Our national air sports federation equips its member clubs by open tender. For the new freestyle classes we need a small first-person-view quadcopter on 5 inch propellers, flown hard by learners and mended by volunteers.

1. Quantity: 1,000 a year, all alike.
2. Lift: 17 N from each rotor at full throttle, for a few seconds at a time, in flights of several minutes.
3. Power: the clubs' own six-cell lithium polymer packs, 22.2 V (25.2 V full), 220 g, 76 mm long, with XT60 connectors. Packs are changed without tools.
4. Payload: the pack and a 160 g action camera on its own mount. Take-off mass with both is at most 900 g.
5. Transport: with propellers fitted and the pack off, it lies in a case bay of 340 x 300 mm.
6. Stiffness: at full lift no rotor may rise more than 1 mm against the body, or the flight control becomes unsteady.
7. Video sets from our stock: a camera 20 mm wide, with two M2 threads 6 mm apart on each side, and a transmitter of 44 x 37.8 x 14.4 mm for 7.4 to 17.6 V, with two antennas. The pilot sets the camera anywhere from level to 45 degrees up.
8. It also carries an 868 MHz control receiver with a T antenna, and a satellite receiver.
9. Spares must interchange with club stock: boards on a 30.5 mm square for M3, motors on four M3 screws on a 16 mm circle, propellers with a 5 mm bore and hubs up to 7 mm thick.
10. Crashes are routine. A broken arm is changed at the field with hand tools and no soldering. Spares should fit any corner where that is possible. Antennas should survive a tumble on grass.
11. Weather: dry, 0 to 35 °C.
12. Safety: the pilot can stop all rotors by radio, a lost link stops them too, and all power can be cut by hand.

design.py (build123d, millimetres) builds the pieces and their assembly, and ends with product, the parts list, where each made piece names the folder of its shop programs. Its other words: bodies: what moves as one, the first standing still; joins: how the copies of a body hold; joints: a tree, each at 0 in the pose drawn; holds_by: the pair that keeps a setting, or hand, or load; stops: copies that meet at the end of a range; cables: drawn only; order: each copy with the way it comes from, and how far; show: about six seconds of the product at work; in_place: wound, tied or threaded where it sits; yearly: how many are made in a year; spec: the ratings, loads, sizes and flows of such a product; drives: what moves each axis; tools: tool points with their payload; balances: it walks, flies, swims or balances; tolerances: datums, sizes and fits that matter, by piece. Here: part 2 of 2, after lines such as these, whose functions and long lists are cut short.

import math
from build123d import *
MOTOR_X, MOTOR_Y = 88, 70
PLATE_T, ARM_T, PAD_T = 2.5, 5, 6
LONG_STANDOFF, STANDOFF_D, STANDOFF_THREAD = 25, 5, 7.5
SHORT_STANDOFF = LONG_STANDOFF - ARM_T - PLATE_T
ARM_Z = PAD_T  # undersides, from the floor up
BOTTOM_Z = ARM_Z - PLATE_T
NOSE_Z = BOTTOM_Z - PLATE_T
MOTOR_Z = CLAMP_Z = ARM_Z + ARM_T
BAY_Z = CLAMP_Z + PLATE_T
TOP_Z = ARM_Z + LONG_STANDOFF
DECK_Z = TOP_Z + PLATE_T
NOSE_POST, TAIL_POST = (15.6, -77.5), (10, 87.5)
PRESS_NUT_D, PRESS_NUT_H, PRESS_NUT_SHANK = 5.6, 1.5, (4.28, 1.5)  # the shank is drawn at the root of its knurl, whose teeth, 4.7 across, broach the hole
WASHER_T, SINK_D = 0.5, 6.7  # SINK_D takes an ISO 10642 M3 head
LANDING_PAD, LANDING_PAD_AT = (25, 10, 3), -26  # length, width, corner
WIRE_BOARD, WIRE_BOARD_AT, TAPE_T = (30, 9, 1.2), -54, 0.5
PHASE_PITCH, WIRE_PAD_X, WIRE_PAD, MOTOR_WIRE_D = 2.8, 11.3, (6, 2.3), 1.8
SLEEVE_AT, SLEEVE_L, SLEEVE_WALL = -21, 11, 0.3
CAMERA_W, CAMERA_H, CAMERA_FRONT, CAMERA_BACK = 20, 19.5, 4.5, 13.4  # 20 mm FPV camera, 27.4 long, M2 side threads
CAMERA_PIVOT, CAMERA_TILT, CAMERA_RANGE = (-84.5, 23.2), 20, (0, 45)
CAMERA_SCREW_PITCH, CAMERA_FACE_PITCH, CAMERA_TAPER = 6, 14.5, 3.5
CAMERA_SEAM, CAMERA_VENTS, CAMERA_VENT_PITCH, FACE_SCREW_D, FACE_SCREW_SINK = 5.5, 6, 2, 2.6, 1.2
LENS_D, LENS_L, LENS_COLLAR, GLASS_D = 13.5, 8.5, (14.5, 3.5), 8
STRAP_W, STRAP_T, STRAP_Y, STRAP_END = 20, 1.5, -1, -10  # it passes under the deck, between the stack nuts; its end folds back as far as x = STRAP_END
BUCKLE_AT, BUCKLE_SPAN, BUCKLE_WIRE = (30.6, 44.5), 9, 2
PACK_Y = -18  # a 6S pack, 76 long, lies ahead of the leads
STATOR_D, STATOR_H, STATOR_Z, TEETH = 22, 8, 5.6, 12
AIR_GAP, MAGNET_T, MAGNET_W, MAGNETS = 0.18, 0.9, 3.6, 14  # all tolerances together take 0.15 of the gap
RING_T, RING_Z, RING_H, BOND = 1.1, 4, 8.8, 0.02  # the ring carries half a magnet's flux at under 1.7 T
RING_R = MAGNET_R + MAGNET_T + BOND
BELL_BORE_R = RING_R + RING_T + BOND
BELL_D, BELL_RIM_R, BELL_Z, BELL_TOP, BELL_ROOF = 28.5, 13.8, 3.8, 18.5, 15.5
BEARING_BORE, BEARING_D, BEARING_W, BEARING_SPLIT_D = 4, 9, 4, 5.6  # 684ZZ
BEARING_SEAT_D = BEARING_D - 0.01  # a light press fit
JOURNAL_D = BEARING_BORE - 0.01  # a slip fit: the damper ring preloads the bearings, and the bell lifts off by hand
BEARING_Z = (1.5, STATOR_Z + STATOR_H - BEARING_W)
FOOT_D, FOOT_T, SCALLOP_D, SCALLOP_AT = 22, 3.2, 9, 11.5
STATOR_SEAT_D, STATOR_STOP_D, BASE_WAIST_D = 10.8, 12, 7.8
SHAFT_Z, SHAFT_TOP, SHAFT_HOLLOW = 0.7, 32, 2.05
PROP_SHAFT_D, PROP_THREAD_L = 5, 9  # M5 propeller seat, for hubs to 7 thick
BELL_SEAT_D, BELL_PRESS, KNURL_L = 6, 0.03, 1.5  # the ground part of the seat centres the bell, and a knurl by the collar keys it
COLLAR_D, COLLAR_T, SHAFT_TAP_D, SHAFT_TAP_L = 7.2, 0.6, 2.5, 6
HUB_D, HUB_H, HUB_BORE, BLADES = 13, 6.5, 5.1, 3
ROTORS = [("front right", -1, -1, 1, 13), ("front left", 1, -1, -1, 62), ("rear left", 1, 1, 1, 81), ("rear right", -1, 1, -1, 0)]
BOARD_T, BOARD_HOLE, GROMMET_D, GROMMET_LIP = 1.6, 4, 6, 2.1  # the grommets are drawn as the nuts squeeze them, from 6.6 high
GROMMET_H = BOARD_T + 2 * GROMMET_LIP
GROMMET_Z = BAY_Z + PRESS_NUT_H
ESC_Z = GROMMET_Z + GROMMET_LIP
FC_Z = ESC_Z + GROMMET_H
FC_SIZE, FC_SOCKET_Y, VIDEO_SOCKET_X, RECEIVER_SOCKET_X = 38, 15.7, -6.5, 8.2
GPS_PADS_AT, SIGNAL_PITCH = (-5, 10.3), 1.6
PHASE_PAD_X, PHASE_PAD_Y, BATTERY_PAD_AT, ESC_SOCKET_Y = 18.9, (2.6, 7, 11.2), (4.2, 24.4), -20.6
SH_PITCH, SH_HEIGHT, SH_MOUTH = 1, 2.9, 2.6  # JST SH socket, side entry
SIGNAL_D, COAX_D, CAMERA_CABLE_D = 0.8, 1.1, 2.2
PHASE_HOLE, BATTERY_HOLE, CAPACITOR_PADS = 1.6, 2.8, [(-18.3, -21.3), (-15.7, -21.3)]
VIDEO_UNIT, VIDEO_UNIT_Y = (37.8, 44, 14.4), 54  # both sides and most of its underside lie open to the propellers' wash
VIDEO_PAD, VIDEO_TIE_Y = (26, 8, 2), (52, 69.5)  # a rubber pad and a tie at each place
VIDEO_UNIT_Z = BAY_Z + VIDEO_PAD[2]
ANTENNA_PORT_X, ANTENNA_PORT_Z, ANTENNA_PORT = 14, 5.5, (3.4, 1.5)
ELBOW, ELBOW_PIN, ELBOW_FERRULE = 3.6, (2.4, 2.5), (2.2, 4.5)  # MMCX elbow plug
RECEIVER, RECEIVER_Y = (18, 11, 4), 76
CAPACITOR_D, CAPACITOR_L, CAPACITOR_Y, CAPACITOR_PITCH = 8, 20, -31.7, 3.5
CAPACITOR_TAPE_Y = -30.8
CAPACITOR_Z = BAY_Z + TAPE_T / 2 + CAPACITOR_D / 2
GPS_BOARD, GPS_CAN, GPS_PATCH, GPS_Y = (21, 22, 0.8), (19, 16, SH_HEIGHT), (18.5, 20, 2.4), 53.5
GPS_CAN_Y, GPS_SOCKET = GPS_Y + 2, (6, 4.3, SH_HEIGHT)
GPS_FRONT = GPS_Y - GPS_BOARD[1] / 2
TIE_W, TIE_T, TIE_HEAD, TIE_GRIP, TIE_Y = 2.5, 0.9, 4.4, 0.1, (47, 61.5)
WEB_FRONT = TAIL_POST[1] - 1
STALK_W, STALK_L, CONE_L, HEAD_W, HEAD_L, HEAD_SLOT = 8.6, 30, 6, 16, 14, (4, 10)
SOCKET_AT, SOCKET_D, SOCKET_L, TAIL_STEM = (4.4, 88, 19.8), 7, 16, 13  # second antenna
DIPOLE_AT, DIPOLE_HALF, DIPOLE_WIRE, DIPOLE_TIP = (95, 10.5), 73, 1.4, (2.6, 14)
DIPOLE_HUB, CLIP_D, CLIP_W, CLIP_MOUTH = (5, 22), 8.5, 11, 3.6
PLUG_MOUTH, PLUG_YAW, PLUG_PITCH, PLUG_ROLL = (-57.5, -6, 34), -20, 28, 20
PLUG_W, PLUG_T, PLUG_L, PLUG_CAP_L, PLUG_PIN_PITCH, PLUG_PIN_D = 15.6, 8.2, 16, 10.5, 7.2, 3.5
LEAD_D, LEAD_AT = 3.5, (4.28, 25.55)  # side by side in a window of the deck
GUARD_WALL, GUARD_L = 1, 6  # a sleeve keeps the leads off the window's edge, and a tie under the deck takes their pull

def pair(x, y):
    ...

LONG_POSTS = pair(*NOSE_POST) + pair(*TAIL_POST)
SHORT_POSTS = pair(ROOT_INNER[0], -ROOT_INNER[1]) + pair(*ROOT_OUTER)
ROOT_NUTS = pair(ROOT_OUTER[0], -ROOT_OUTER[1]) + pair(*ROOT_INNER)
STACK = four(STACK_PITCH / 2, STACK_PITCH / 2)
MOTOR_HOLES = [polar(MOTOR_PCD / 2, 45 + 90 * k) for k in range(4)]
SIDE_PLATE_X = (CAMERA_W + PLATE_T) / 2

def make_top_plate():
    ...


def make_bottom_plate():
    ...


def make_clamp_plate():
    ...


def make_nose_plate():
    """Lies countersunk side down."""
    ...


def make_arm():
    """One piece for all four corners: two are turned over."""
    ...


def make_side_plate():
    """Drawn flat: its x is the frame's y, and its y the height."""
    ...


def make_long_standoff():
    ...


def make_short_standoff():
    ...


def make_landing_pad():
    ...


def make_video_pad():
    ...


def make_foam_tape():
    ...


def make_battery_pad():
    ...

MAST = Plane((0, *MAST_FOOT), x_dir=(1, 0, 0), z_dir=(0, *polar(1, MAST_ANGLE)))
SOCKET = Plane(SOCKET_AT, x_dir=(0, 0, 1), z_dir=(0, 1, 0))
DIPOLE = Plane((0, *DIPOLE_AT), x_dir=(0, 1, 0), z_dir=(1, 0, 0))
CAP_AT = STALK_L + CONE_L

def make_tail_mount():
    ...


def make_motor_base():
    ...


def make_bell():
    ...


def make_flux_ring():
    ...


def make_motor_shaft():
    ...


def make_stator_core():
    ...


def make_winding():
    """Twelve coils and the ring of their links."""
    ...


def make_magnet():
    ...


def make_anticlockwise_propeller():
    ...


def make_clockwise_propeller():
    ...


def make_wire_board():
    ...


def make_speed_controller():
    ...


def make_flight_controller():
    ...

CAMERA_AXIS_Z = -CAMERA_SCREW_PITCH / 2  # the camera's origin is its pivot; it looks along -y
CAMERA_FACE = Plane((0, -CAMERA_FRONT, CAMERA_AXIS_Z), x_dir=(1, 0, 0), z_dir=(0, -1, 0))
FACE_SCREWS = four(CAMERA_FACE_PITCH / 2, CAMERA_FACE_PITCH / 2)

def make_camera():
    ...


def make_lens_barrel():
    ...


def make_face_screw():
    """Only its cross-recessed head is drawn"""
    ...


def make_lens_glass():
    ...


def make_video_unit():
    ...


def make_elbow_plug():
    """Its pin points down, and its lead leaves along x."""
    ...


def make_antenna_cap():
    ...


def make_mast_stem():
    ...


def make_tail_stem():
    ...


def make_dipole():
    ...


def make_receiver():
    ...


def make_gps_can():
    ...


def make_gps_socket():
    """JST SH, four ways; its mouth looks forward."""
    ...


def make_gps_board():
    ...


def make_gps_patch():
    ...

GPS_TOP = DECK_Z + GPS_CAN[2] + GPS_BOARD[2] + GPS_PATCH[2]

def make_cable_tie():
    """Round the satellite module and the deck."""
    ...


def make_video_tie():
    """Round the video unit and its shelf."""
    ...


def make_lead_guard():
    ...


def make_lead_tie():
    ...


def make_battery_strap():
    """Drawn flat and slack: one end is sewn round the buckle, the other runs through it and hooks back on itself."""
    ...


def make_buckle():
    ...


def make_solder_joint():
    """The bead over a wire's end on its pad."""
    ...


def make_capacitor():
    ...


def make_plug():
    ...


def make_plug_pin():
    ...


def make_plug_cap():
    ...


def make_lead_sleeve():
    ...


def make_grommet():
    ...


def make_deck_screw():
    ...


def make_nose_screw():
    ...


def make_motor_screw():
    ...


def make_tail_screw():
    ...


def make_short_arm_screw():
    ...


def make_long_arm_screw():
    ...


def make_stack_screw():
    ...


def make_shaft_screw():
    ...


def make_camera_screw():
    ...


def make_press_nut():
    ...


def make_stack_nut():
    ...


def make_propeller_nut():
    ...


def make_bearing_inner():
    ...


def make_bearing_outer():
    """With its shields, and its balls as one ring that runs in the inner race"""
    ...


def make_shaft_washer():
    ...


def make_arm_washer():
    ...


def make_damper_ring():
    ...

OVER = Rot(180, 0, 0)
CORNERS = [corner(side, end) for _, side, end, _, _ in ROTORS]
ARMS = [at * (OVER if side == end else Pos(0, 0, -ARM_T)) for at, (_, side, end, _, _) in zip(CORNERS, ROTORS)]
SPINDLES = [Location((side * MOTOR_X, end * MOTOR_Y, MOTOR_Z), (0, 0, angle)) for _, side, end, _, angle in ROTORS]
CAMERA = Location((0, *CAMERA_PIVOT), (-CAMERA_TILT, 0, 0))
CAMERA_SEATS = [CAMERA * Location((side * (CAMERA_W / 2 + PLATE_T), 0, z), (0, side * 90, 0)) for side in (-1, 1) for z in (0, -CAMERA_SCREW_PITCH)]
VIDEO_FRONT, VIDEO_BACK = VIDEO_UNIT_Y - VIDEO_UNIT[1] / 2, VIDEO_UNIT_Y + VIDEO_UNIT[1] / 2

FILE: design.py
ELBOWS = [Plane((side * ANTENNA_PORT_X, VIDEO_BACK + ANTENNA_PORT[1], VIDEO_UNIT_Z + ANTENNA_PORT_Z), x_dir=(-side, 0, 0), z_dir=(0, 1, 0)).location for side in (-1, 1)]
WIRE_PADS = [Pos(WIRE_BOARD_AT + end * WIRE_PAD_X, k * PHASE_PITCH, TAPE_T + WIRE_BOARD[2]) for end in (-1, 1) for k in (-1, 0, 1)]
GUARD_Z = TOP_Z - TIE_W - 0.2
UPRIGHT = Rot(90, 0, 0)
PLUG = Pos(PLUG_MOUTH) * Rot(0, 0, PLUG_YAW) * Rot(PLUG_PITCH - 90, 0, 0) * Rot(0, 0, 180 + PLUG_ROLL)

if __name__ == "__main__":
    arm, side_plate, landing_pad, tape, wire_board, sleeve = make_arm(), make_side_plate(), make_landing_pad(), make_foam_tape(), make_wire_board(), make_lead_sleeve()
    long_standoff, short_standoff, press_nut, grommet, stack_nut = make_long_standoff(), make_short_standoff(), make_press_nut(), make_grommet(), make_stack_nut()
    deck_screw, nose_screw, tail_screw, motor_screw, stack_screw = make_deck_screw(), make_nose_screw(), make_tail_screw(), make_motor_screw(), make_stack_screw()
    short_arm_screw, long_arm_screw, camera_screw, shaft_screw = make_short_arm_screw(), make_long_arm_screw(), make_camera_screw(), make_shaft_screw()
    base, core, winding, bell, flux_ring, magnet, shaft = make_motor_base(), make_stator_core(), make_winding(), make_bell(), make_flux_ring(), make_magnet(), make_motor_shaft()
    inner, outer, damper, washer, prop_nut = make_bearing_inner(), make_bearing_outer(), make_damper_ring(), make_shaft_washer(), make_propeller_nut()
    anticlockwise, clockwise, tie, pin = make_anticlockwise_propeller(), make_clockwise_propeller(), make_cable_tie(), make_plug_pin()
    arm_washer, antenna_cap, elbow, face_screw = make_arm_washer(), make_antenna_cap(), make_elbow_plug(), make_face_screw()
    video_pad, video_tie, solder_joint = make_video_pad(), make_video_tie(), make_solder_joint()
    assembly = Compound(children=[
        Pos(0, 0, BOTTOM_Z) * make_bottom_plate(),  # Bottom plate-1
        Pos(0, 0, CLAMP_Z) * make_clamp_plate(),  # Clamp plate-1
        Pos(0, 0, TOP_Z) * make_top_plate(),  # Top plate-1
        Location((0, 0, BOTTOM_Z), (0, 180, 0)) * make_nose_plate(),  # Nose plate-1
        *[at * arm for at in ARMS],  # Arm
        *[Plane.YZ.offset(x - PLATE_T / 2).location * side_plate for x in (-SIDE_PLATE_X, SIDE_PLATE_X)],  # Side plate
        *[Pos(x, y, ARM_Z) * long_standoff for x, y in LONG_POSTS],  # Long standoff
        *[Pos(x, y, BAY_Z) * short_standoff for x, y in SHORT_POSTS],  # Short standoff
        *[Pos(x, y, BAY_Z) * press_nut for x, y in ROOT_NUTS + STACK],  # Press nut
        *[Pos(x, y, BOTTOM_Z) * OVER * arm_washer for x, y in ROOT_NUTS + SHORT_POSTS],  # Arm washer
        *[Pos(x, y, BOTTOM_Z - WASHER_T) * OVER * short_arm_screw for x, y in ROOT_NUTS],  # Short arm screw, thread lock
        *[Pos(x, y, BOTTOM_Z - WASHER_T) * OVER * long_arm_screw for x, y in SHORT_POSTS],  # Long arm screw, thread lock
        *[Pos(x, y, NOSE_Z) * OVER * nose_screw for x, y in pair(*NOSE_POST)],  # Nose screw, thread lock
        *[Pos(x, y, BOTTOM_Z) * OVER * tail_screw for x, y in pair(*TAIL_POST)],  # Tail screw, thread lock
        *[Pos(x, y, DECK_Z) * deck_screw for x, y in LONG_POSTS + SHORT_POSTS],  # Deck screw, thread lock
        *[at * Pos(LANDING_PAD_AT, 0, -MOTOR_Z) * landing_pad for at in CORNERS],  # Landing pad
        Pos(0, 0, DECK_Z) * make_battery_pad(),  # Battery pad-1
        Pos(0, STRAP_Y, 0) * UPRIGHT * make_battery_strap(),  # Battery strap-1
        Pos(BUCKLE_AT[0], STRAP_Y, BUCKLE_AT[1]) * UPRIGHT * make_buckle(),  # Buckle-1
        *[at * base for at in CORNERS],  # Motor base
        *[at * Pos(0, 0, STATOR_Z) * core for at in CORNERS],  # Stator core
        *[at * Pos(0, 0, STATOR_Z) * winding for at in CORNERS],  # Stator winding
        *[at * Pos(0, 0, z) * outer for at in CORNERS for z in BEARING_Z],  # Bearing outer ring
        *[at * Pos(0, 0, z) * inner for at in SPINDLES for z in BEARING_Z],  # Bearing inner ring
        *[at * Pos(x, y, -ARM_T) * OVER * motor_screw for at in CORNERS for x, y in MOTOR_HOLES],  # Motor screw, thread lock
        *[at * bell for at in SPINDLES],  # Bell
        *[at * Pos(0, 0, RING_Z) * flux_ring for at in SPINDLES],  # Flux ring
        *[at * Location((0, 0, STATOR_Z), (0, 0, k * 360 / MAGNETS)) * magnet for at in SPINDLES for k in range(MAGNETS)],  # Magnet
        *[at * shaft for at in SPINDLES],  # Motor shaft
        *[at * Pos(0, 0, (SHAFT_Z + BEARING_Z[0]) / 2) * damper for at in SPINDLES],  # Damper ring
        *[at * Pos(0, 0, SHAFT_Z) * OVER * washer for at in SPINDLES],  # Shaft washer
        *[at * Pos(0, 0, SHAFT_Z - WASHER_T) * OVER * shaft_screw for at in SPINDLES],  # Shaft screw, thread lock
        *[at * Pos(0, 0, BELL_TOP) * anticlockwise for at in SPINDLES[0::2]],  # Anticlockwise propeller
        *[at * Pos(0, 0, BELL_TOP) * clockwise for at in SPINDLES[1::2]],  # Clockwise propeller
        *[at * Pos(0, 0, BELL_TOP + HUB_H) * prop_nut for at in SPINDLES],  # Propeller nut
        *[at * Pos(WIRE_BOARD_AT, 0, 0) * tape for at in CORNERS],  # Foam tape
        *[at * Pos(WIRE_BOARD_AT, 0, TAPE_T) * wire_board for at in CORNERS],  # Wire board
        *[at * pad * solder_joint for at in CORNERS for pad in WIRE_PADS],  # Solder joint
        *[at * Pos(SLEEVE_AT, 0, MOTOR_WIRE_D / 2 + 0.1 + SLEEVE_WALL) * sleeve for at in CORNERS],  # Lead sleeve
        *[Pos(x, y, CLAMP_Z) * OVER * stack_screw for x, y in STACK],  # Stack screw, thread lock
        *[Pos(x, y, GROMMET_Z + level * GROMMET_H) * grommet for level in (0, 1) for x, y in STACK],  # Grommet
        *[Pos(x, y, GROMMET_Z + 2 * GROMMET_H) * stack_nut for x, y in STACK],  # Stack nut
        Pos(0, 0, ESC_Z) * make_speed_controller(),  # Speed controller-1
        Pos(0, 0, FC_Z) * make_flight_controller(),  # Flight controller-1
        Pos(0, CAPACITOR_TAPE_Y, BAY_Z) * tape,  # Foam tape-5
        Location((-CAPACITOR_L / 2, CAPACITOR_Y, CAPACITOR_Z), (0, 90, 0)) * make_capacitor(),  # Capacitor-1
        *[Pos(0, y, BAY_Z) * video_pad for y in VIDEO_TIE_Y],  # Video pad
        Pos(0, VIDEO_UNIT_Y, VIDEO_UNIT_Z) * make_video_unit(),  # Video unit-1
        *[Pos(0, y, 0) * UPRIGHT * video_tie for y in VIDEO_TIE_Y],  # Video tie
        *[at * elbow for at in ELBOWS],  # Elbow plug
        Pos(0, RECEIVER_Y, ARM_Z) * make_receiver(),  # Receiver-1
        CAMERA * make_camera(),  # Camera-1
        CAMERA * CAMERA_FACE.location * make_lens_barrel(),  # Lens barrel-1
        CAMERA * CAMERA_FACE.offset(LENS_L - 0.6).location * make_lens_glass(),  # Lens glass-1
        *[CAMERA * CAMERA_FACE.location * Pos(x, y, -FACE_SCREW_SINK) * face_screw for x, y in FACE_SCREWS],  # Face screw
        *[at * camera_screw for at in CAMERA_SEATS],  # Camera screw, thread lock
        Pos(0, 0, 0) * make_tail_mount(),  # Tail mount-1
        MAST.offset(CAP_AT).location * make_mast_stem(),  # Mast stem-1
        MAST.offset(CAP_AT).location * antenna_cap,  # Mast cap-1
        SOCKET.offset(SOCKET_L).location * make_tail_stem(),  # Tail stem-1
        SOCKET.offset(SOCKET_L).location * antenna_cap,  # Tail cap-1
        DIPOLE.location * make_dipole(),  # Dipole-1
        Pos(0, GPS_CAN_Y, DECK_Z) * make_gps_can(),  # GPS can-1
        Pos(0, GPS_FRONT, DECK_Z) * make_gps_socket(),  # GPS socket-1
        Pos(0, GPS_Y, DECK_Z + GPS_CAN[2]) * make_gps_board(),  # GPS board-1
        Pos(0, GPS_Y, GPS_TOP - GPS_PATCH[2]) * make_gps_patch(),  # GPS patch-1
        *[Pos(0, y, 0) * UPRIGHT * tie for y in TIE_Y],  # Cable tie
        Pos(*LEAD_AT, GUARD_Z) * make_lead_guard(),  # Lead guard-1
        Pos(*LEAD_AT, TOP_Z - TIE_W / 2) * make_lead_tie(),  # Lead tie-1
        PLUG * make_plug(),  # Battery plug-1
        *[PLUG * Pos(0, y, 0) * pin for y in (PLUG_PIN_PITCH / 2, -PLUG_PIN_PITCH / 2)],  # Plug pin
        PLUG * Pos(0, 0, PLUG_L) * make_plug_cap(),  # Plug cap-1
    ])


# ---------------------------------------------------------------- product
def copies(name, first, last=None):
    return [f"{name}-{n}" for n in range(first, (last or first) + 1)]


def of_rotor(name, k, count=1):
    return copies(name, k * count + 1, (k + 1) * count)


def propeller_of(k):
    return f"{'Clockwise' if k % 2 else 'Anticlockwise'} propeller-{k // 2 + 1}"


def thread(male, d, pitch, start, end):
    return {"male": male, "d": d, "pitch": pitch, "from": list(start), "to": list(end)}


def made(name, material, finish, **more):
    return {name: {"folder": name.lower().replace(" ", "_"), "material": material, "finish": finish, **more}}


def bought(name, what, finish=None, **more):
    return {name: {"bought": what, **({"finish": finish} if finish else {}), **more}}


def spot(place, *point):
    return list((place * Pos(*point)).position)


def heading(place, *way):
    return list((place * Pos(*way)).position - place.position)


def cable(d, finish, *points):
    return {"d": d, "finish": finish, "through": [list(p) if isinstance(p[0], str) else ["frame", list(p[0]), list(p[1])] for p in points]}


def motor_leads(at):
    """Three phases from the winding, through the sleeve, to the wire board."""
    inward, low, high = heading(at, -1, 0, 0), MOTOR_WIRE_D / 2 + 0.1 + SLEEVE_WALL, TAPE_T + WIRE_BOARD[2] + MOTOR_WIRE_D / 2
    return [cable(MOTOR_WIRE_D, "black rubber", (spot(at, -8.2, k * MOTOR_WIRE_D, 3.2), heading(at, -1, 0, -0.7)), (spot(at, SLEEVE_AT + SLEEVE_L / 2, k * MOTOR_WIRE_D, low), inward),
                  (spot(at, SLEEVE_AT - SLEEVE_L / 2, k * MOTOR_WIRE_D, low), inward), (spot(at, WIRE_BOARD_AT + WIRE_BOARD[0] / 2 + 1, k * PHASE_PITCH, high), inward),
                  (spot(at, WIRE_BOARD_AT + WIRE_PAD_X + 1.5, k * PHASE_PITCH, high), inward)) for k in (-1, 0, 1)]


def phase_wires(at, side, end):
    """Three phases from the wire board, past the standoff, to the speed controller's pads."""
    inward, high, pad_z = heading(at, -1, 0, 0), TAPE_T + WIRE_BOARD[2] + MOTOR_WIRE_D / 2, ESC_Z + BOARD_T + MOTOR_WIRE_D / 2
    flank = 22.2 if end > 0 else 21.6  # the rear wires pass outside a standoff
    return [cable(MOTOR_WIRE_D, "black rubber", (spot(at, WIRE_BOARD_AT - WIRE_PAD_X - 1.5, k * side * end * PHASE_PITCH, high), inward),
                  ((side * flank, end * (29 + k), 17.8 + 1.9 * k), (0, -end, 0.2)), ((side * (flank - 0.4 * k), end * (PHASE_PAD_Y[1 + k] + 8.5), pad_z + 0.5 + 1.8 * k), (0, -end, 0.1 * (k < 0))),
                  ((side * PHASE_PAD_X, end * PHASE_PAD_Y[1 + k], pad_z + 0.2), (-side * (0.7 - 0.2 * k), -end, -0.15 * k - 0.1))) for k in (-1, 0, 1)]


def battery_lead(k, finish):
    """k: +1 the positive lead, -1 the negative one."""
    x, y = LEAD_AT[0], LEAD_AT[1] - k * LEAD_D / 2
    return cable(LEAD_D, finish, ((k * BATTERY_PAD_AT[0], BATTERY_PAD_AT[1], ESC_Z + BOARD_T), (0.8 - 0.8 * k, 0.4 - 0.4 * k, 1)), ((x, y, GUARD_Z), (0, 0, 1)), ((x, y, GUARD_Z + GUARD_L), (0, 0, 1)),
                 ((-8, 26.5 - 1.9 * k, 47.3), (-1, 0, 0.5)), ((-27, 26.5 - 2 * k, 51), (-1, -0.05, 0)),
                 (spot(PLUG, 0, k * PLUG_PIN_PITCH / 2, PLUG_L + PLUG_CAP_L), heading(PLUG, 0, 0, -1)), (spot(PLUG, 0, k * PLUG_PIN_PITCH / 2, PLUG_L + 4), heading(PLUG, 0, 0, -1)))


def capacitor_leads():
    (plus, minus), x, pad_z = CAPACITOR_PADS, -CAPACITOR_L / 2, ESC_Z + BOARD_T
    return [cable(SIGNAL_D, finish, ((x, CAPACITOR_Y - k * CAPACITOR_PITCH / 2, CAPACITOR_Z), (-1, 0, 0)), ((pad[0] + 0.3, -26.5, 20), (0, 1, 0.4)), ((*pad, pad_z), (0, 1, -0.9)))
            for k, pad, finish in ((1, plus, "#e0402c rubber"), (-1, minus, "black rubber"))]


def harness(colours, way):
    """Signal wires side by side; way gives the points of the wire that lies k places from the middle."""
    return [cable(SIGNAL_D, f"{colour} rubber", *way(k - (len(colours) - 1) / 2)) for k, colour in enumerate(colours)]


def stack_link(k):
    x, low, high = k * SH_PITCH, ESC_Z + BOARD_T + SH_HEIGHT / 2, FC_Z + BOARD_T + SH_HEIGHT / 2
    turn = ESC_SOCKET_Y - SH_MOUTH
    return ((x, turn, low), FORE), ((x, turn - GROMMET_H / 2, (low + high) / 2), (0, 0, 1)), ((x, turn, high), AFT), ((x, -FC_SOCKET_Y - SH_MOUTH, high), AFT)


def video_link(k):
    x, z = VIDEO_SOCKET_X + k * SH_PITCH, FC_Z + BOARD_T + SH_HEIGHT / 2
    return ((x, FC_SOCKET_Y + SH_MOUTH, z), AFT), ((x - 2, VIDEO_FRONT, z - 0.5), AFT)


def gps_link(k):
    """Soldered to the flight controller before the deck goes on; its plug comes up through a window."""
    x, (pad_x, pad_y) = k * 0.9 - 4.6, GPS_PADS_AT
    return (((k * SH_PITCH, GPS_FRONT + 0.5, DECK_Z + SH_HEIGHT / 2 + 0.1), FORE), ((x, 31, DECK_Z + 2.8), (0, -1, -0.2)), ((x, 25.5, TOP_Z + 1), (0, -0.7, -1)), ((x, 20, TOP_Z - 2.4), FORE),
            ((x, 14.5, TOP_Z - 2.6), FORE), ((pad_x + k * SIGNAL_PITCH, pad_y, FC_Z + BOARD_T + SIGNAL_D / 2), (0, -0.3, -1)))


def receiver_link(k):
    """The socket looks aft, so its pin 1 (5 V, red) lies at +x, then ground (black) and the two signals."""
    x, low = 16.3 + k * 0.9, ARM_Z + RECEIVER[2] / 2
    return (((RECEIVER[0] / 2, RECEIVER_Y + k * SIGNAL_PITCH, low), (1, 0, 0)), ((x, 68, low), FORE), ((x, 53, low + 1), (0, -1, 0.3)), ((x, 43, BAY_Z + 1), FORE), ((x - 1, VIDEO_FRONT + 1, BAY_Z + 1), (-0.2, -1, 0)),
            ((x - 3.6, 28, 20.6), (-0.45, -0.8, 1)), ((RECEIVER_SOCKET_X + k * SH_PITCH, FC_SOCKET_Y + SH_MOUTH, FC_Z + BOARD_T + SH_HEIGHT / 2), FORE))


def camera_cable():
    """120 long, with a bow of slack behind the camera for its tilt; then under the battery strap, clear of the gyro, and over the receiver's socket."""
    z = TOP_Z - 3.1
    return cable(CAMERA_CABLE_D, "black rubber", ("camera", spot(CAMERA, 0, CAMERA_BACK, CAMERA_AXIS_Z), heading(CAMERA, *AFT)), ((-8, -53.5, 10.5), (-0.3, 1, 0.2)), ((1.5, -33, 27.5), (1.1, 1, 0.5)),
                 ((7.6, -17, z), AFT), ((4.5, 0, z), AFT), ((9.7, 16, z + 1), AFT), ((9.7, VIDEO_FRONT, z - 0.5), AFT))


def antenna_cable(plug, bore, entry, stem):
    """From an elbow plug into a bore of the tail mount, up to the antenna's stem."""
    return cable(COAX_D, "#77777c rubber", (spot(plug, ELBOW / 2 + ELBOW_FERRULE[1], 0, ELBOW / 2), heading(plug, 1, 0, 0)), *[(bore.offset(along).origin, bore.z_dir) for along in (entry, stem)])


def dipole_cable():
    return cable(COAX_D, "black rubber", ((0, RECEIVER_Y + RECEIVER[1] / 2, ARM_Z + 3), AFT), ((0, WEB_FRONT, DIPOLE_AT[1]), AFT), ((0, DIPOLE_AT[0] - DIPOLE_HUB[0] / 2, DIPOLE_AT[1]), AFT))


AFT, FORE = (0, 1, 0), (0, -1, 0)
RED, BLACK, YELLOW, BLUE, GREEN, WHITE = "#d03028", "black", "#d8b830", "#2868d0", "#28a070", "#d8d8d8"
CARBON = "carbon fibre laminate"
WEAVE, ANODISED, STATOR = "#303033 plastic", "#201a1e anodised", "wound stator 2208 12N14P of a sensorless brushless motor, 1750 rpm/V, 35 A"
FPV_CAMERA, GPS, XT60 = "HD FPV camera 1/3.2 inch 150 degrees", "GPS receiver module 5 V", "XT60H male plug 60 A"
STRAP = "battery strap 20 x 250, hook-and-loop webbing with a buckle"
LONG_ANTENNA, SHORT_ANTENNA = (f"5.8 GHz circular antenna, {size} rubber-sheathed stem" for size in ("long", "short"))
STANDOFF_THREADS = lambda length: [thread(False, 3, 0.5, (0, 0, 0), (0, 0, STANDOFF_THREAD)), thread(False, 3, 0.5, (0, 0, length), (0, 0, length - STANDOFF_THREAD))]


def motor_steps(k):
    """Once its glue has set, each bell is spun and balanced to 0.03 g mm with epoxy putty in the flux ring, under the magnets."""
    n, below, above = k + 1, [0, 0, -1], [0, 0, 1]
    lower, upper = ([f"Bearing outer ring-{2 * k + i}", f"Bearing inner ring-{2 * k + i}"] for i in (1, 2))
    return [{"group": f"bell {n}", "steps": [{"put": [f"Bell-{n}"]}, {"put": [f"Motor shaft-{n}"], "from": below, "travel": 35}, {"put": [f"Flux ring-{n}"], "from": below, "travel": 20},
                                             {"put": of_rotor("Magnet", k, MAGNETS), "from": below, "travel": 20}]},
            {"group": f"motor {n}", "steps": [{"put": [f"Motor base-{n}"]}, {"put": lower, "from": below, "travel": 10}, {"put": upper, "from": above, "travel": 10},
                                              {"put": [f"Stator core-{n}", f"Stator winding-{n}"], "from": above, "travel": 15}, {"put": [f"@bell {n}"], "from": above, "travel": 20},
                                              *[{"put": [f"{name}-{n}"], "from": below, "travel": 10} for name in ("Damper ring", "Shaft washer", "Shaft screw, thread lock")]]},
            {"put": [f"@motor {n}"], "from": above, "travel": 15}]


def put(names, way=(0, 0, 1), travel=30):
    return {"put": names, "from": list(way), "travel": travel}


BELOW = (0, 0, -1)
product = {
    "name": "5 inch FPV freestyle quadcopter",
    "yearly": 1000,
    "pieces": {
        **made("Bottom plate", CARBON, WEAVE), **made("Clamp plate", CARBON, WEAVE), **made("Top plate", CARBON, WEAVE), **made("Nose plate", CARBON, WEAVE),
        **made("Arm", CARBON, WEAVE), **made("Side plate", CARBON, WEAVE),
        **made("Long standoff", "aluminium 6061-T6", ANODISED, threads=STANDOFF_THREADS(LONG_STANDOFF)),
        **made("Short standoff", "aluminium 6061-T6", ANODISED, threads=STANDOFF_THREADS(SHORT_STANDOFF)),
        **made("Landing pad", "foam", "black foam"), **made("Video pad", "rubber CR", "black rubber"), **made("Foam tape", "foam", "black foam"),
        **made("Battery pad", "rubber CR", "#3a3a40 rubber"),
        **made("Tail mount", "TPU", "#202024 plastic"),
        **made("Motor base", "aluminium 7075-T6", ANODISED, threads=[thread(False, 3, 0.5, (x, y, 0), (x, y, FOOT_T)) for x, y in MOTOR_HOLES]),
        **made("Bell", "aluminium 7075-T6", ANODISED), **made("Flux ring", "mild steel S235", "zinc steel"),
        # Tempered to 34 HRC, the shaft is as strong as one of titanium grade 5, and bends at 5 N m
        **made("Motor shaft", "stainless steel 420", "stainless steel", threads=[thread(True, PROP_SHAFT_D, 0.8, (0, 0, SHAFT_TOP), (0, 0, SHAFT_TOP - PROP_THREAD_L)),
                                                                                 thread(False, SHAFT_TAP_D, 0.45, (0, 0, SHAFT_Z), (0, 0, SHAFT_Z + SHAFT_TAP_L))]),
        **made("Anticlockwise propeller", "PC", "#55545a plastic"), **made("Clockwise propeller", "PC", "#55545a plastic"),
        **made("Wire board", "FR4", "black plastic"), **made("Speed controller", "FR4", "black plastic"), **made("Flight controller", "FR4", "black plastic"),
        **bought("Stator core", STATOR, "#3d4a44 paint", material="electrical steel M270-35A", grams=8.5), **bought("Stator winding", STATOR, "copper", material="copper", grams=7.5),
        **bought("Magnet", f"arc magnet N52SH {STATOR_H} x {MAGNET_W} x {MAGNET_T}, ground to +/-0.03", "nickel", material="neodymium", grams=0.2),
        **bought("Bearing inner ring", "BEARING 684"), **bought("Bearing outer ring", "BEARING 684"), **bought("Damper ring", "ORING 4x1"), **bought("Shaft washer", "ISO7089 M2.5"),
        # The screws' thread lock is a dry nylon patch, which outlasts resetting the camera or changing an arm.
        **bought("Shaft screw, thread lock", "ISO7380 M2.5x5"), **bought("Camera screw, thread lock", "ISO7045 M2x5"),
        **bought("Motor screw, thread lock", "ISO7380 M3x8", "blackened steel"), **bought("Tail screw, thread lock", "ISO7380 M3x8", "blackened steel"),
        **bought("Short arm screw, thread lock", "ISO7380 M3x12", "blackened steel"), **bought("Long arm screw, thread lock", "ISO7380 M3x16", "blackened steel"),
        **bought("Stack screw, thread lock", "ISO7380 M3x20", "blackened steel"), **bought("Arm washer", "ISO7089 M3", "blackened steel"),
        **bought("Deck screw, thread lock", "ISO10642 M3x8", "bronze"), **bought("Nose screw, thread lock", "ISO10642 M3x10", "bronze"),  # steel, bronze-toned
        **bought("Press nut", "M3 broaching nut for laminates, knurled shank, 4.2 hole", "zinc steel", material="steel", grams=0.3, threads=[thread(False, 3, 0.5, (0, 0, -PRESS_NUT_SHANK[1]), (0, 0, PRESS_NUT_H))]),
        **bought("Stack nut", "ISO10511 M3", "blackened steel"),
        # Tightened to 1 kN, the nut drives the hub by friction with 1.2 N m, and presses it with 11 MPa.
        **bought("Propeller nut", "M5 low flanged nylon-insert lock nut, 8 across flats", "zinc steel", material="steel", grams=1.5, threads=[thread(False, 5, 0.8, (0, 0, 0), (0, 0, 5.9))]),
        **bought("Grommet", "M3 damping grommet for a 4 mm hole", "#3a3a48 rubber", material="silicone", grams=0.13),
        **bought("Lead sleeve", "heat-shrink sleeve 5 mm", "black plastic", material="PVC", grams=0.1),
        **bought("Capacitor", "low-ESR electrolytic capacitor 470 uF 35 V, 8 x 20", "black plastic", material="aluminium", grams=1.7),
        **bought("Video unit", "digital HD video transmitter and recorder 5.8 GHz, 7.4 to 17.6 V, 8 W", "aluminium", material="aluminium", grams=37),
        **bought("Receiver", "radio control receiver 868 MHz 5 V, sleeved", "black plastic", material="PVC", grams=1.5),
        **bought("Camera", FPV_CAMERA, "aluminium", material="aluminium", grams=6,
                 threads=[thread(False, 2, 0.4, (side * CAMERA_W / 2, 0, z), (side * (CAMERA_W / 2 - 3.5), 0, z)) for side in (-1, 1) for z in (0, -CAMERA_SCREW_PITCH)]),
        **bought("Lens barrel", FPV_CAMERA, "black plastic", material="PC", grams=2), **bought("Lens glass", FPV_CAMERA, "#101828 glass", material="glass", grams=0.2),
        **bought("Face screw", FPV_CAMERA, "#6a6660 steel", material="steel", grams=0.03), **bought("Elbow plug", "MMCX elbow plug, crimped on its antenna's lead", "gold", material="brass", grams=0.4),
        **bought("Mast cap", LONG_ANTENNA, "#46464c plastic", material="ABS", grams=2), **bought("Mast stem", LONG_ANTENNA, "black rubber", material="TPE", grams=1.7),
        **bought("Tail cap", SHORT_ANTENNA, "black plastic", material="ABS", grams=2), **bought("Tail stem", SHORT_ANTENNA, "black rubber", material="TPE", grams=1.2),
        **bought("Dipole", "868 MHz T dipole antenna", "black plastic", material="TPU", grams=3.4),
        **bought("GPS can", GPS, "tin", material="steel", grams=1.2), **bought("GPS board", GPS, "#1f7a55 plastic", material="FR4", grams=1),
        **bought("GPS patch", GPS, "#d9bfae plastic", material="ceramic", grams=4), **bought("GPS socket", GPS, "white plastic", material="PA6", grams=0.1),
        **bought("Cable tie", "cable tie 2.5 x 100", "#1f9a78 plastic", material="PA6", grams=0.2, flexible=True),
        **bought("Video tie", "cable tie 2.5 x 150", "black plastic", material="PA6", grams=0.3, flexible=True), **bought("Lead tie", "cable tie 2.5 x 100", "black plastic", material="PA6", grams=0.1, flexible=True),
        **bought("Lead guard", "silicone sleeve 6 x 1", "black rubber", material="silicone", grams=0.15), **bought("Solder joint", "solder SAC305", "tin", material="tin", grams=0.07),
        **bought("Battery strap", STRAP, "black fabric", material="fabric", grams=5), **bought("Buckle", STRAP, "blackened steel", material="steel", grams=1.5),
        **bought("Battery plug", XT60, "#f2b552 plastic", material="PA6", grams=1.4), **bought("Plug pin", XT60, "brass", material="brass", grams=1.2),
        **bought("Plug cap", XT60, "#55555c plastic", material="PA6", grams=0.7),
    },
    "bodies": {
        "frame": ["Bottom plate-1"],
        **{f"{name} rotor": [*(c for piece in ("Bell", "Flux ring", "Motor shaft", "Damper ring", "Shaft washer", "Shaft screw, thread lock", "Propeller nut") for c in of_rotor(piece, k)),
                             *of_rotor("Magnet", k, MAGNETS), *of_rotor("Bearing inner ring", k, 2), propeller_of(k)] for k, (name, *_) in enumerate(ROTORS)},
        "camera": ["Camera-1", "Lens barrel-1", "Lens glass-1", *copies("Face screw", 1, 4), *copies("Camera screw, thread lock", 1, 4)],
    },

    # Stators, flux rings and magnets are bonded; every other glue is self-adhesive tape or backing
    "joins": [
        *[[nut, "Clamp plate-1", "press"] for nut in copies("Press nut", 1, 8)],
        *[join for k, n in enumerate(range(1, 5)) for join in (
            [f"Stator core-{n}", f"Motor base-{n}", "glue"], [f"Flux ring-{n}", f"Bell-{n}", "glue"], [f"Motor shaft-{n}", f"Bell-{n}", "press"],
            *[[c, f"Motor base-{n}", "press"] for c in of_rotor("Bearing outer ring", k, 2)],
            *[[c, f"Flux ring-{n}", "glue"] for c in of_rotor("Magnet", k, MAGNETS)], *[[c, f"Wire board-{n}", "solder"] for c in of_rotor("Solder joint", k, len(WIRE_PADS))],
            [f"Landing pad-{n}", f"Arm-{n}", "glue"], [f"Foam tape-{n}", f"Arm-{n}", "glue"], [f"Wire board-{n}", f"Foam tape-{n}", "glue"], [f"Lead sleeve-{n}", f"Arm-{n}", "glue"])],
        ["Battery pad-1", "Top plate-1", "glue"], ["Foam tape-5", "Clamp plate-1", "glue"], ["Capacitor-1", "Foam tape-5", "glue"],
        *[[pad, other, "glue"] for pad in copies("Video pad", 1, 2) for other in ("Clamp plate-1", "Video unit-1")], *[[plug, "Video unit-1", "press"] for plug in copies("Elbow plug", 1, 2)],
        *[[tie, other, "tie"] for tie in copies("Video tie", 1, 2) for other in ("Clamp plate-1", "Video unit-1")], ["Lead tie-1", "Lead guard-1", "tie"], ["Battery strap-1", "Top plate-1", "tie"],
        ["Receiver-1", "Bottom plate-1", "glue"], ["GPS can-1", "Top plate-1", "glue"],
        *[[tie, "Top plate-1", "tie"] for tie in copies("Cable tie", 1, 2)], *[[c, "Tail mount-1", "press"] for c in ("Mast stem-1", "Tail stem-1", "Dipole-1", *copies("Long standoff", 3, 4))],
    ],
    "joints": [
        *[{"name": f"{name} rotor", "type": "hinge", "on": "frame", "moves": f"{name} rotor", "at": [side * MOTOR_X, end * MOTOR_Y, MOTOR_Z + STATOR_Z], "axis": [0, 0, hand]}
          for name, side, end, hand, _ in ROTORS],
        {"name": "camera tilt", "type": "hinge", "on": "frame", "moves": "camera", "at": [0, *CAMERA_PIVOT], "axis": [-1, 0, 0],
         "range": [angle - CAMERA_TILT for angle in CAMERA_RANGE], "holds_by": ["Camera screw, thread lock-2", "Side plate-1"]},
    ],
    "stops": [{"joint": "camera tilt", "at": angle - CAMERA_TILT, "between": ["Camera screw, thread lock-2", "Side plate-1"]} for angle in CAMERA_RANGE],
    # Direct drive, 5.5 mN m an ampere: 20 A lasting, 35 A for seconds. At 30,000 rpm a propeller takes 0.18 N m and lifts about 17 N.
    "drives": [{"joint": f"{name} rotor", "by": [f"Stator core-{k + 1}", f"Flux ring-{k + 1}"], "rated": 0.11, "peak": 0.19, "speed": 180000} for k, (name, *_) in enumerate(ROTORS)],
    # The strap holds a 6S pack of 220 g. An action camera of 160 g brings its own mount, for the four front deck screws. The two are taken as one mass
    "tools": [{"on": "Top plate-1", "at": [0, PACK_Y, DECK_Z], "payload_kg": 0.38}],
    "balances": True,
    # Rails. Pack, 22.2 V (25.2 V full), 60 A, and 140 A for seconds: XT60 plug, two 14 AWG leads, speed controller, with the capacitor across it.
    #   10 V, 0.1 A and 3.3 V, 40 mA: made on the speed controller for its gate drivers and controllers.
    #   Pack voltage, 1 A: by the eight-way link to the flight controller, which makes 9 V, 1 A, switched (video unit), 5 V, 0.5 A (receiver, GPS) and 3.3 V, 0.2 A (processor, gyro).
    # Each motor: its own channel of the speed controller, by three phase wires, the arm's wire board and three motor leads. Rotor position comes from the
    #   back EMF, so there is no encoder; the bridge brakes. Throttle commands and the shunt's current signal run in the eight-way link.
    # Gyro: on the flight controller, SPI. Receiver: four wires, UART 1, and a coaxial lead to the dipole. GPS: four wires, UART 3.
    # Video unit: six wires, UART 6, and a coaxial lead to each antenna. Camera: fed and read by the video unit through its own cable.
    # Stop: the pilot's arming switch, or a lost radio link, stops all four channels; pulling the XT60 plug cuts every rail.
    # Service: with the GPS unplugged and its screws out, the deck slides up the battery leads and swings aside.
    "cables": [
        *[lead for at in CORNERS for lead in motor_leads(at)],
        *[wire for at, (_, side, end, _, _) in zip(CORNERS, ROTORS) for wire in phase_wires(at, side, end)],
        battery_lead(1, "#e0402c rubber"), battery_lead(-1, "black rubber"), *capacitor_leads(),
        *harness([BLACK, RED, WHITE, BLUE, GREEN, YELLOW, BLUE, WHITE], stack_link), *harness([YELLOW, BLACK, WHITE, BLUE, BLACK, RED], video_link),
        *harness([RED, BLACK, GREEN, BLUE], gps_link), *harness([WHITE, YELLOW, BLACK, RED], receiver_link),
        camera_cable(), antenna_cable(ELBOWS[0], MAST, -3, CAP_AT - STALK_L), antenna_cable(ELBOWS[1], SOCKET, -1, SOCKET_L - TAIL_STEM), dipole_cable(),
    ],
    "tolerances": {
        "Motor base": {"features": [*[{"at": [0, 0, z + BEARING_W / 2], "d": BEARING_SEAT_D, "size": "JS6", "ra": 0.8} for z in BEARING_Z],
                                    {"at": [STATOR_SEAT_D / 2 - BOND, 0, STATOR_Z + 1], "size": "h7", "position": 0.02}]},
        "Motor shaft": {"features": [{"at": [JOURNAL_D / 2, 0, BEARING_Z[1]], "size": "h5", "ra": 0.4}, {"at": [(BELL_SEAT_D + BELL_PRESS) / 2, 0, BELL_TOP - 1], "size": "js5", "position": 0.01, "ra": 0.4}]},
        "Bell": {"features": [{"at": [0, 0, BELL_TOP - 1], "d": BELL_SEAT_D, "size": "JS6", "ra": 0.8}, {"at": [0, 0, STATOR_Z], "d": 2 * BELL_BORE_R, "size": "H7", "position": 0.02}]},
        "Flux ring": {"features": [{"at": [RING_R + RING_T, 0, RING_H / 2], "size": "h7"}, {"at": [0, 0, RING_H / 2], "d": 2 * RING_R, "size": "H7", "position": 0.02}]},
    },
    "order": [
        {"group": "clamp", "steps": [{"put": ["Clamp plate-1"]}, put(copies("Press nut", 1, 8), travel=5), put(copies("Stack screw, thread lock", 1, 4), BELOW)]},
        {"put": ["Bottom plate-1"]}, put(["Receiver-1"]), *[put([arm]) for arm in copies("Arm", 1, 4)], put(["@clamp"]), put(copies("Arm washer", 1, 8), BELOW), put(copies("Short arm screw, thread lock", 1, 4), BELOW),
        put(copies("Long arm screw, thread lock", 1, 4), BELOW), put(copies("Short standoff", 1, 4)), put(["Nose plate-1"], BELOW), put(copies("Nose screw, thread lock", 1, 2), BELOW),
        put(copies("Tail screw, thread lock", 1, 2), BELOW), put(copies("Long standoff", 1, 4)),
        *[step for k in range(4) for step in motor_steps(k)], put(copies("Motor screw, thread lock", 1, 16), BELOW),
        put(copies("Lead sleeve", 1, 4)), put(copies("Foam tape", 1, 5)), put(copies("Wire board", 1, 4)),  # the sleeves are threaded onto the leads first
        {"group": "speed controller", "steps": [{"put": ["Speed controller-1"]}, put(copies("Grommet", 1, 4), travel=8)]}, put(["@speed controller"]), put(["Capacitor-1"]),
        {"group": "flight controller", "steps": [{"put": ["Flight controller-1"]}, put(copies("Grommet", 5, 8), travel=8)]}, put(["@flight controller"]), put(copies("Stack nut", 1, 4)),
        put(copies("Solder joint", 1, 4 * len(WIRE_PADS)), travel=5), put(["Lead guard-1"]), {"put": ["Lead tie-1"], "in_place": "tied"},
        put(copies("Video pad", 1, 2)), put(["Video unit-1"]), {"put": copies("Video tie", 1, 2), "in_place": "tied"},
        {"group": "tail", "steps": [{"put": ["Tail mount-1"]}, put(["Mast stem-1", "Mast cap-1"], MAST.z_dir, 55), put(["Tail stem-1", "Tail cap-1"], SOCKET.z_dir, 20),
                                    put(["Dipole-1"], AFT, 40)]}, put(["@tail"]),
        *[{"put": [f"Elbow plug-{n}"], "path": [[0, ELBOW_PIN[1] + 0.1, 0], [side * 15, 0, 0]]} for n, side in ((1, -1), (2, 1))],
        {"group": "camera", "steps": [{"put": ["Camera-1", "Lens barrel-1", "Lens glass-1", *copies("Face screw", 1, 4)]}, put(["Side plate-1"], (-1, 0, 0), 10), put(["Side plate-2"], (1, 0, 0), 10),
                                      *[put(copies("Camera screw, thread lock", first, first + 1), (side, 0, 0), 10) for first, side in ((1, -1), (3, 1))]]}, put(["@camera"]),
        {"group": "deck", "steps": [{"put": ["Top plate-1"]}, put(["Battery pad-1"]), put(["GPS can-1", "GPS socket-1", "GPS board-1", "GPS patch-1"]),
                                    {"put": copies("Cable tie", 1, 2), "in_place": "tied"}]}, put(["@deck"]), put(copies("Deck screw, thread lock", 1, 8)),
        put(["Battery plug-1", "Plug pin-1", "Plug pin-2", "Plug cap-1"]), put(copies("Landing pad", 1, 4), BELOW),
        put(["Buckle-1"], (1, 0, 0)), {"put": ["Battery strap-1"], "in_place": "threaded"},
        put([propeller_of(k) for k in range(4)]), put(copies("Propeller nut", 1, 4)),
    ],
    "show": [{"move": {"camera tilt": -18}, "seconds": 0.7}, {"move": {"camera tilt": 22}, "seconds": 1},
             {"move": {f"{name} rotor": 360 for name, *_ in ROTORS}, "seconds": 1.5},
             {"move": {f"{name} rotor": 3600 for name, *_ in ROTORS}, "seconds": 3, "steady": True}],
    "spec": {"grams": 470, "volts": 22.2,
             "loads": [{"on": base, "newtons": 17, "way": [0, 0, 1]} for base in copies("Motor base", 1, 4)]},
}
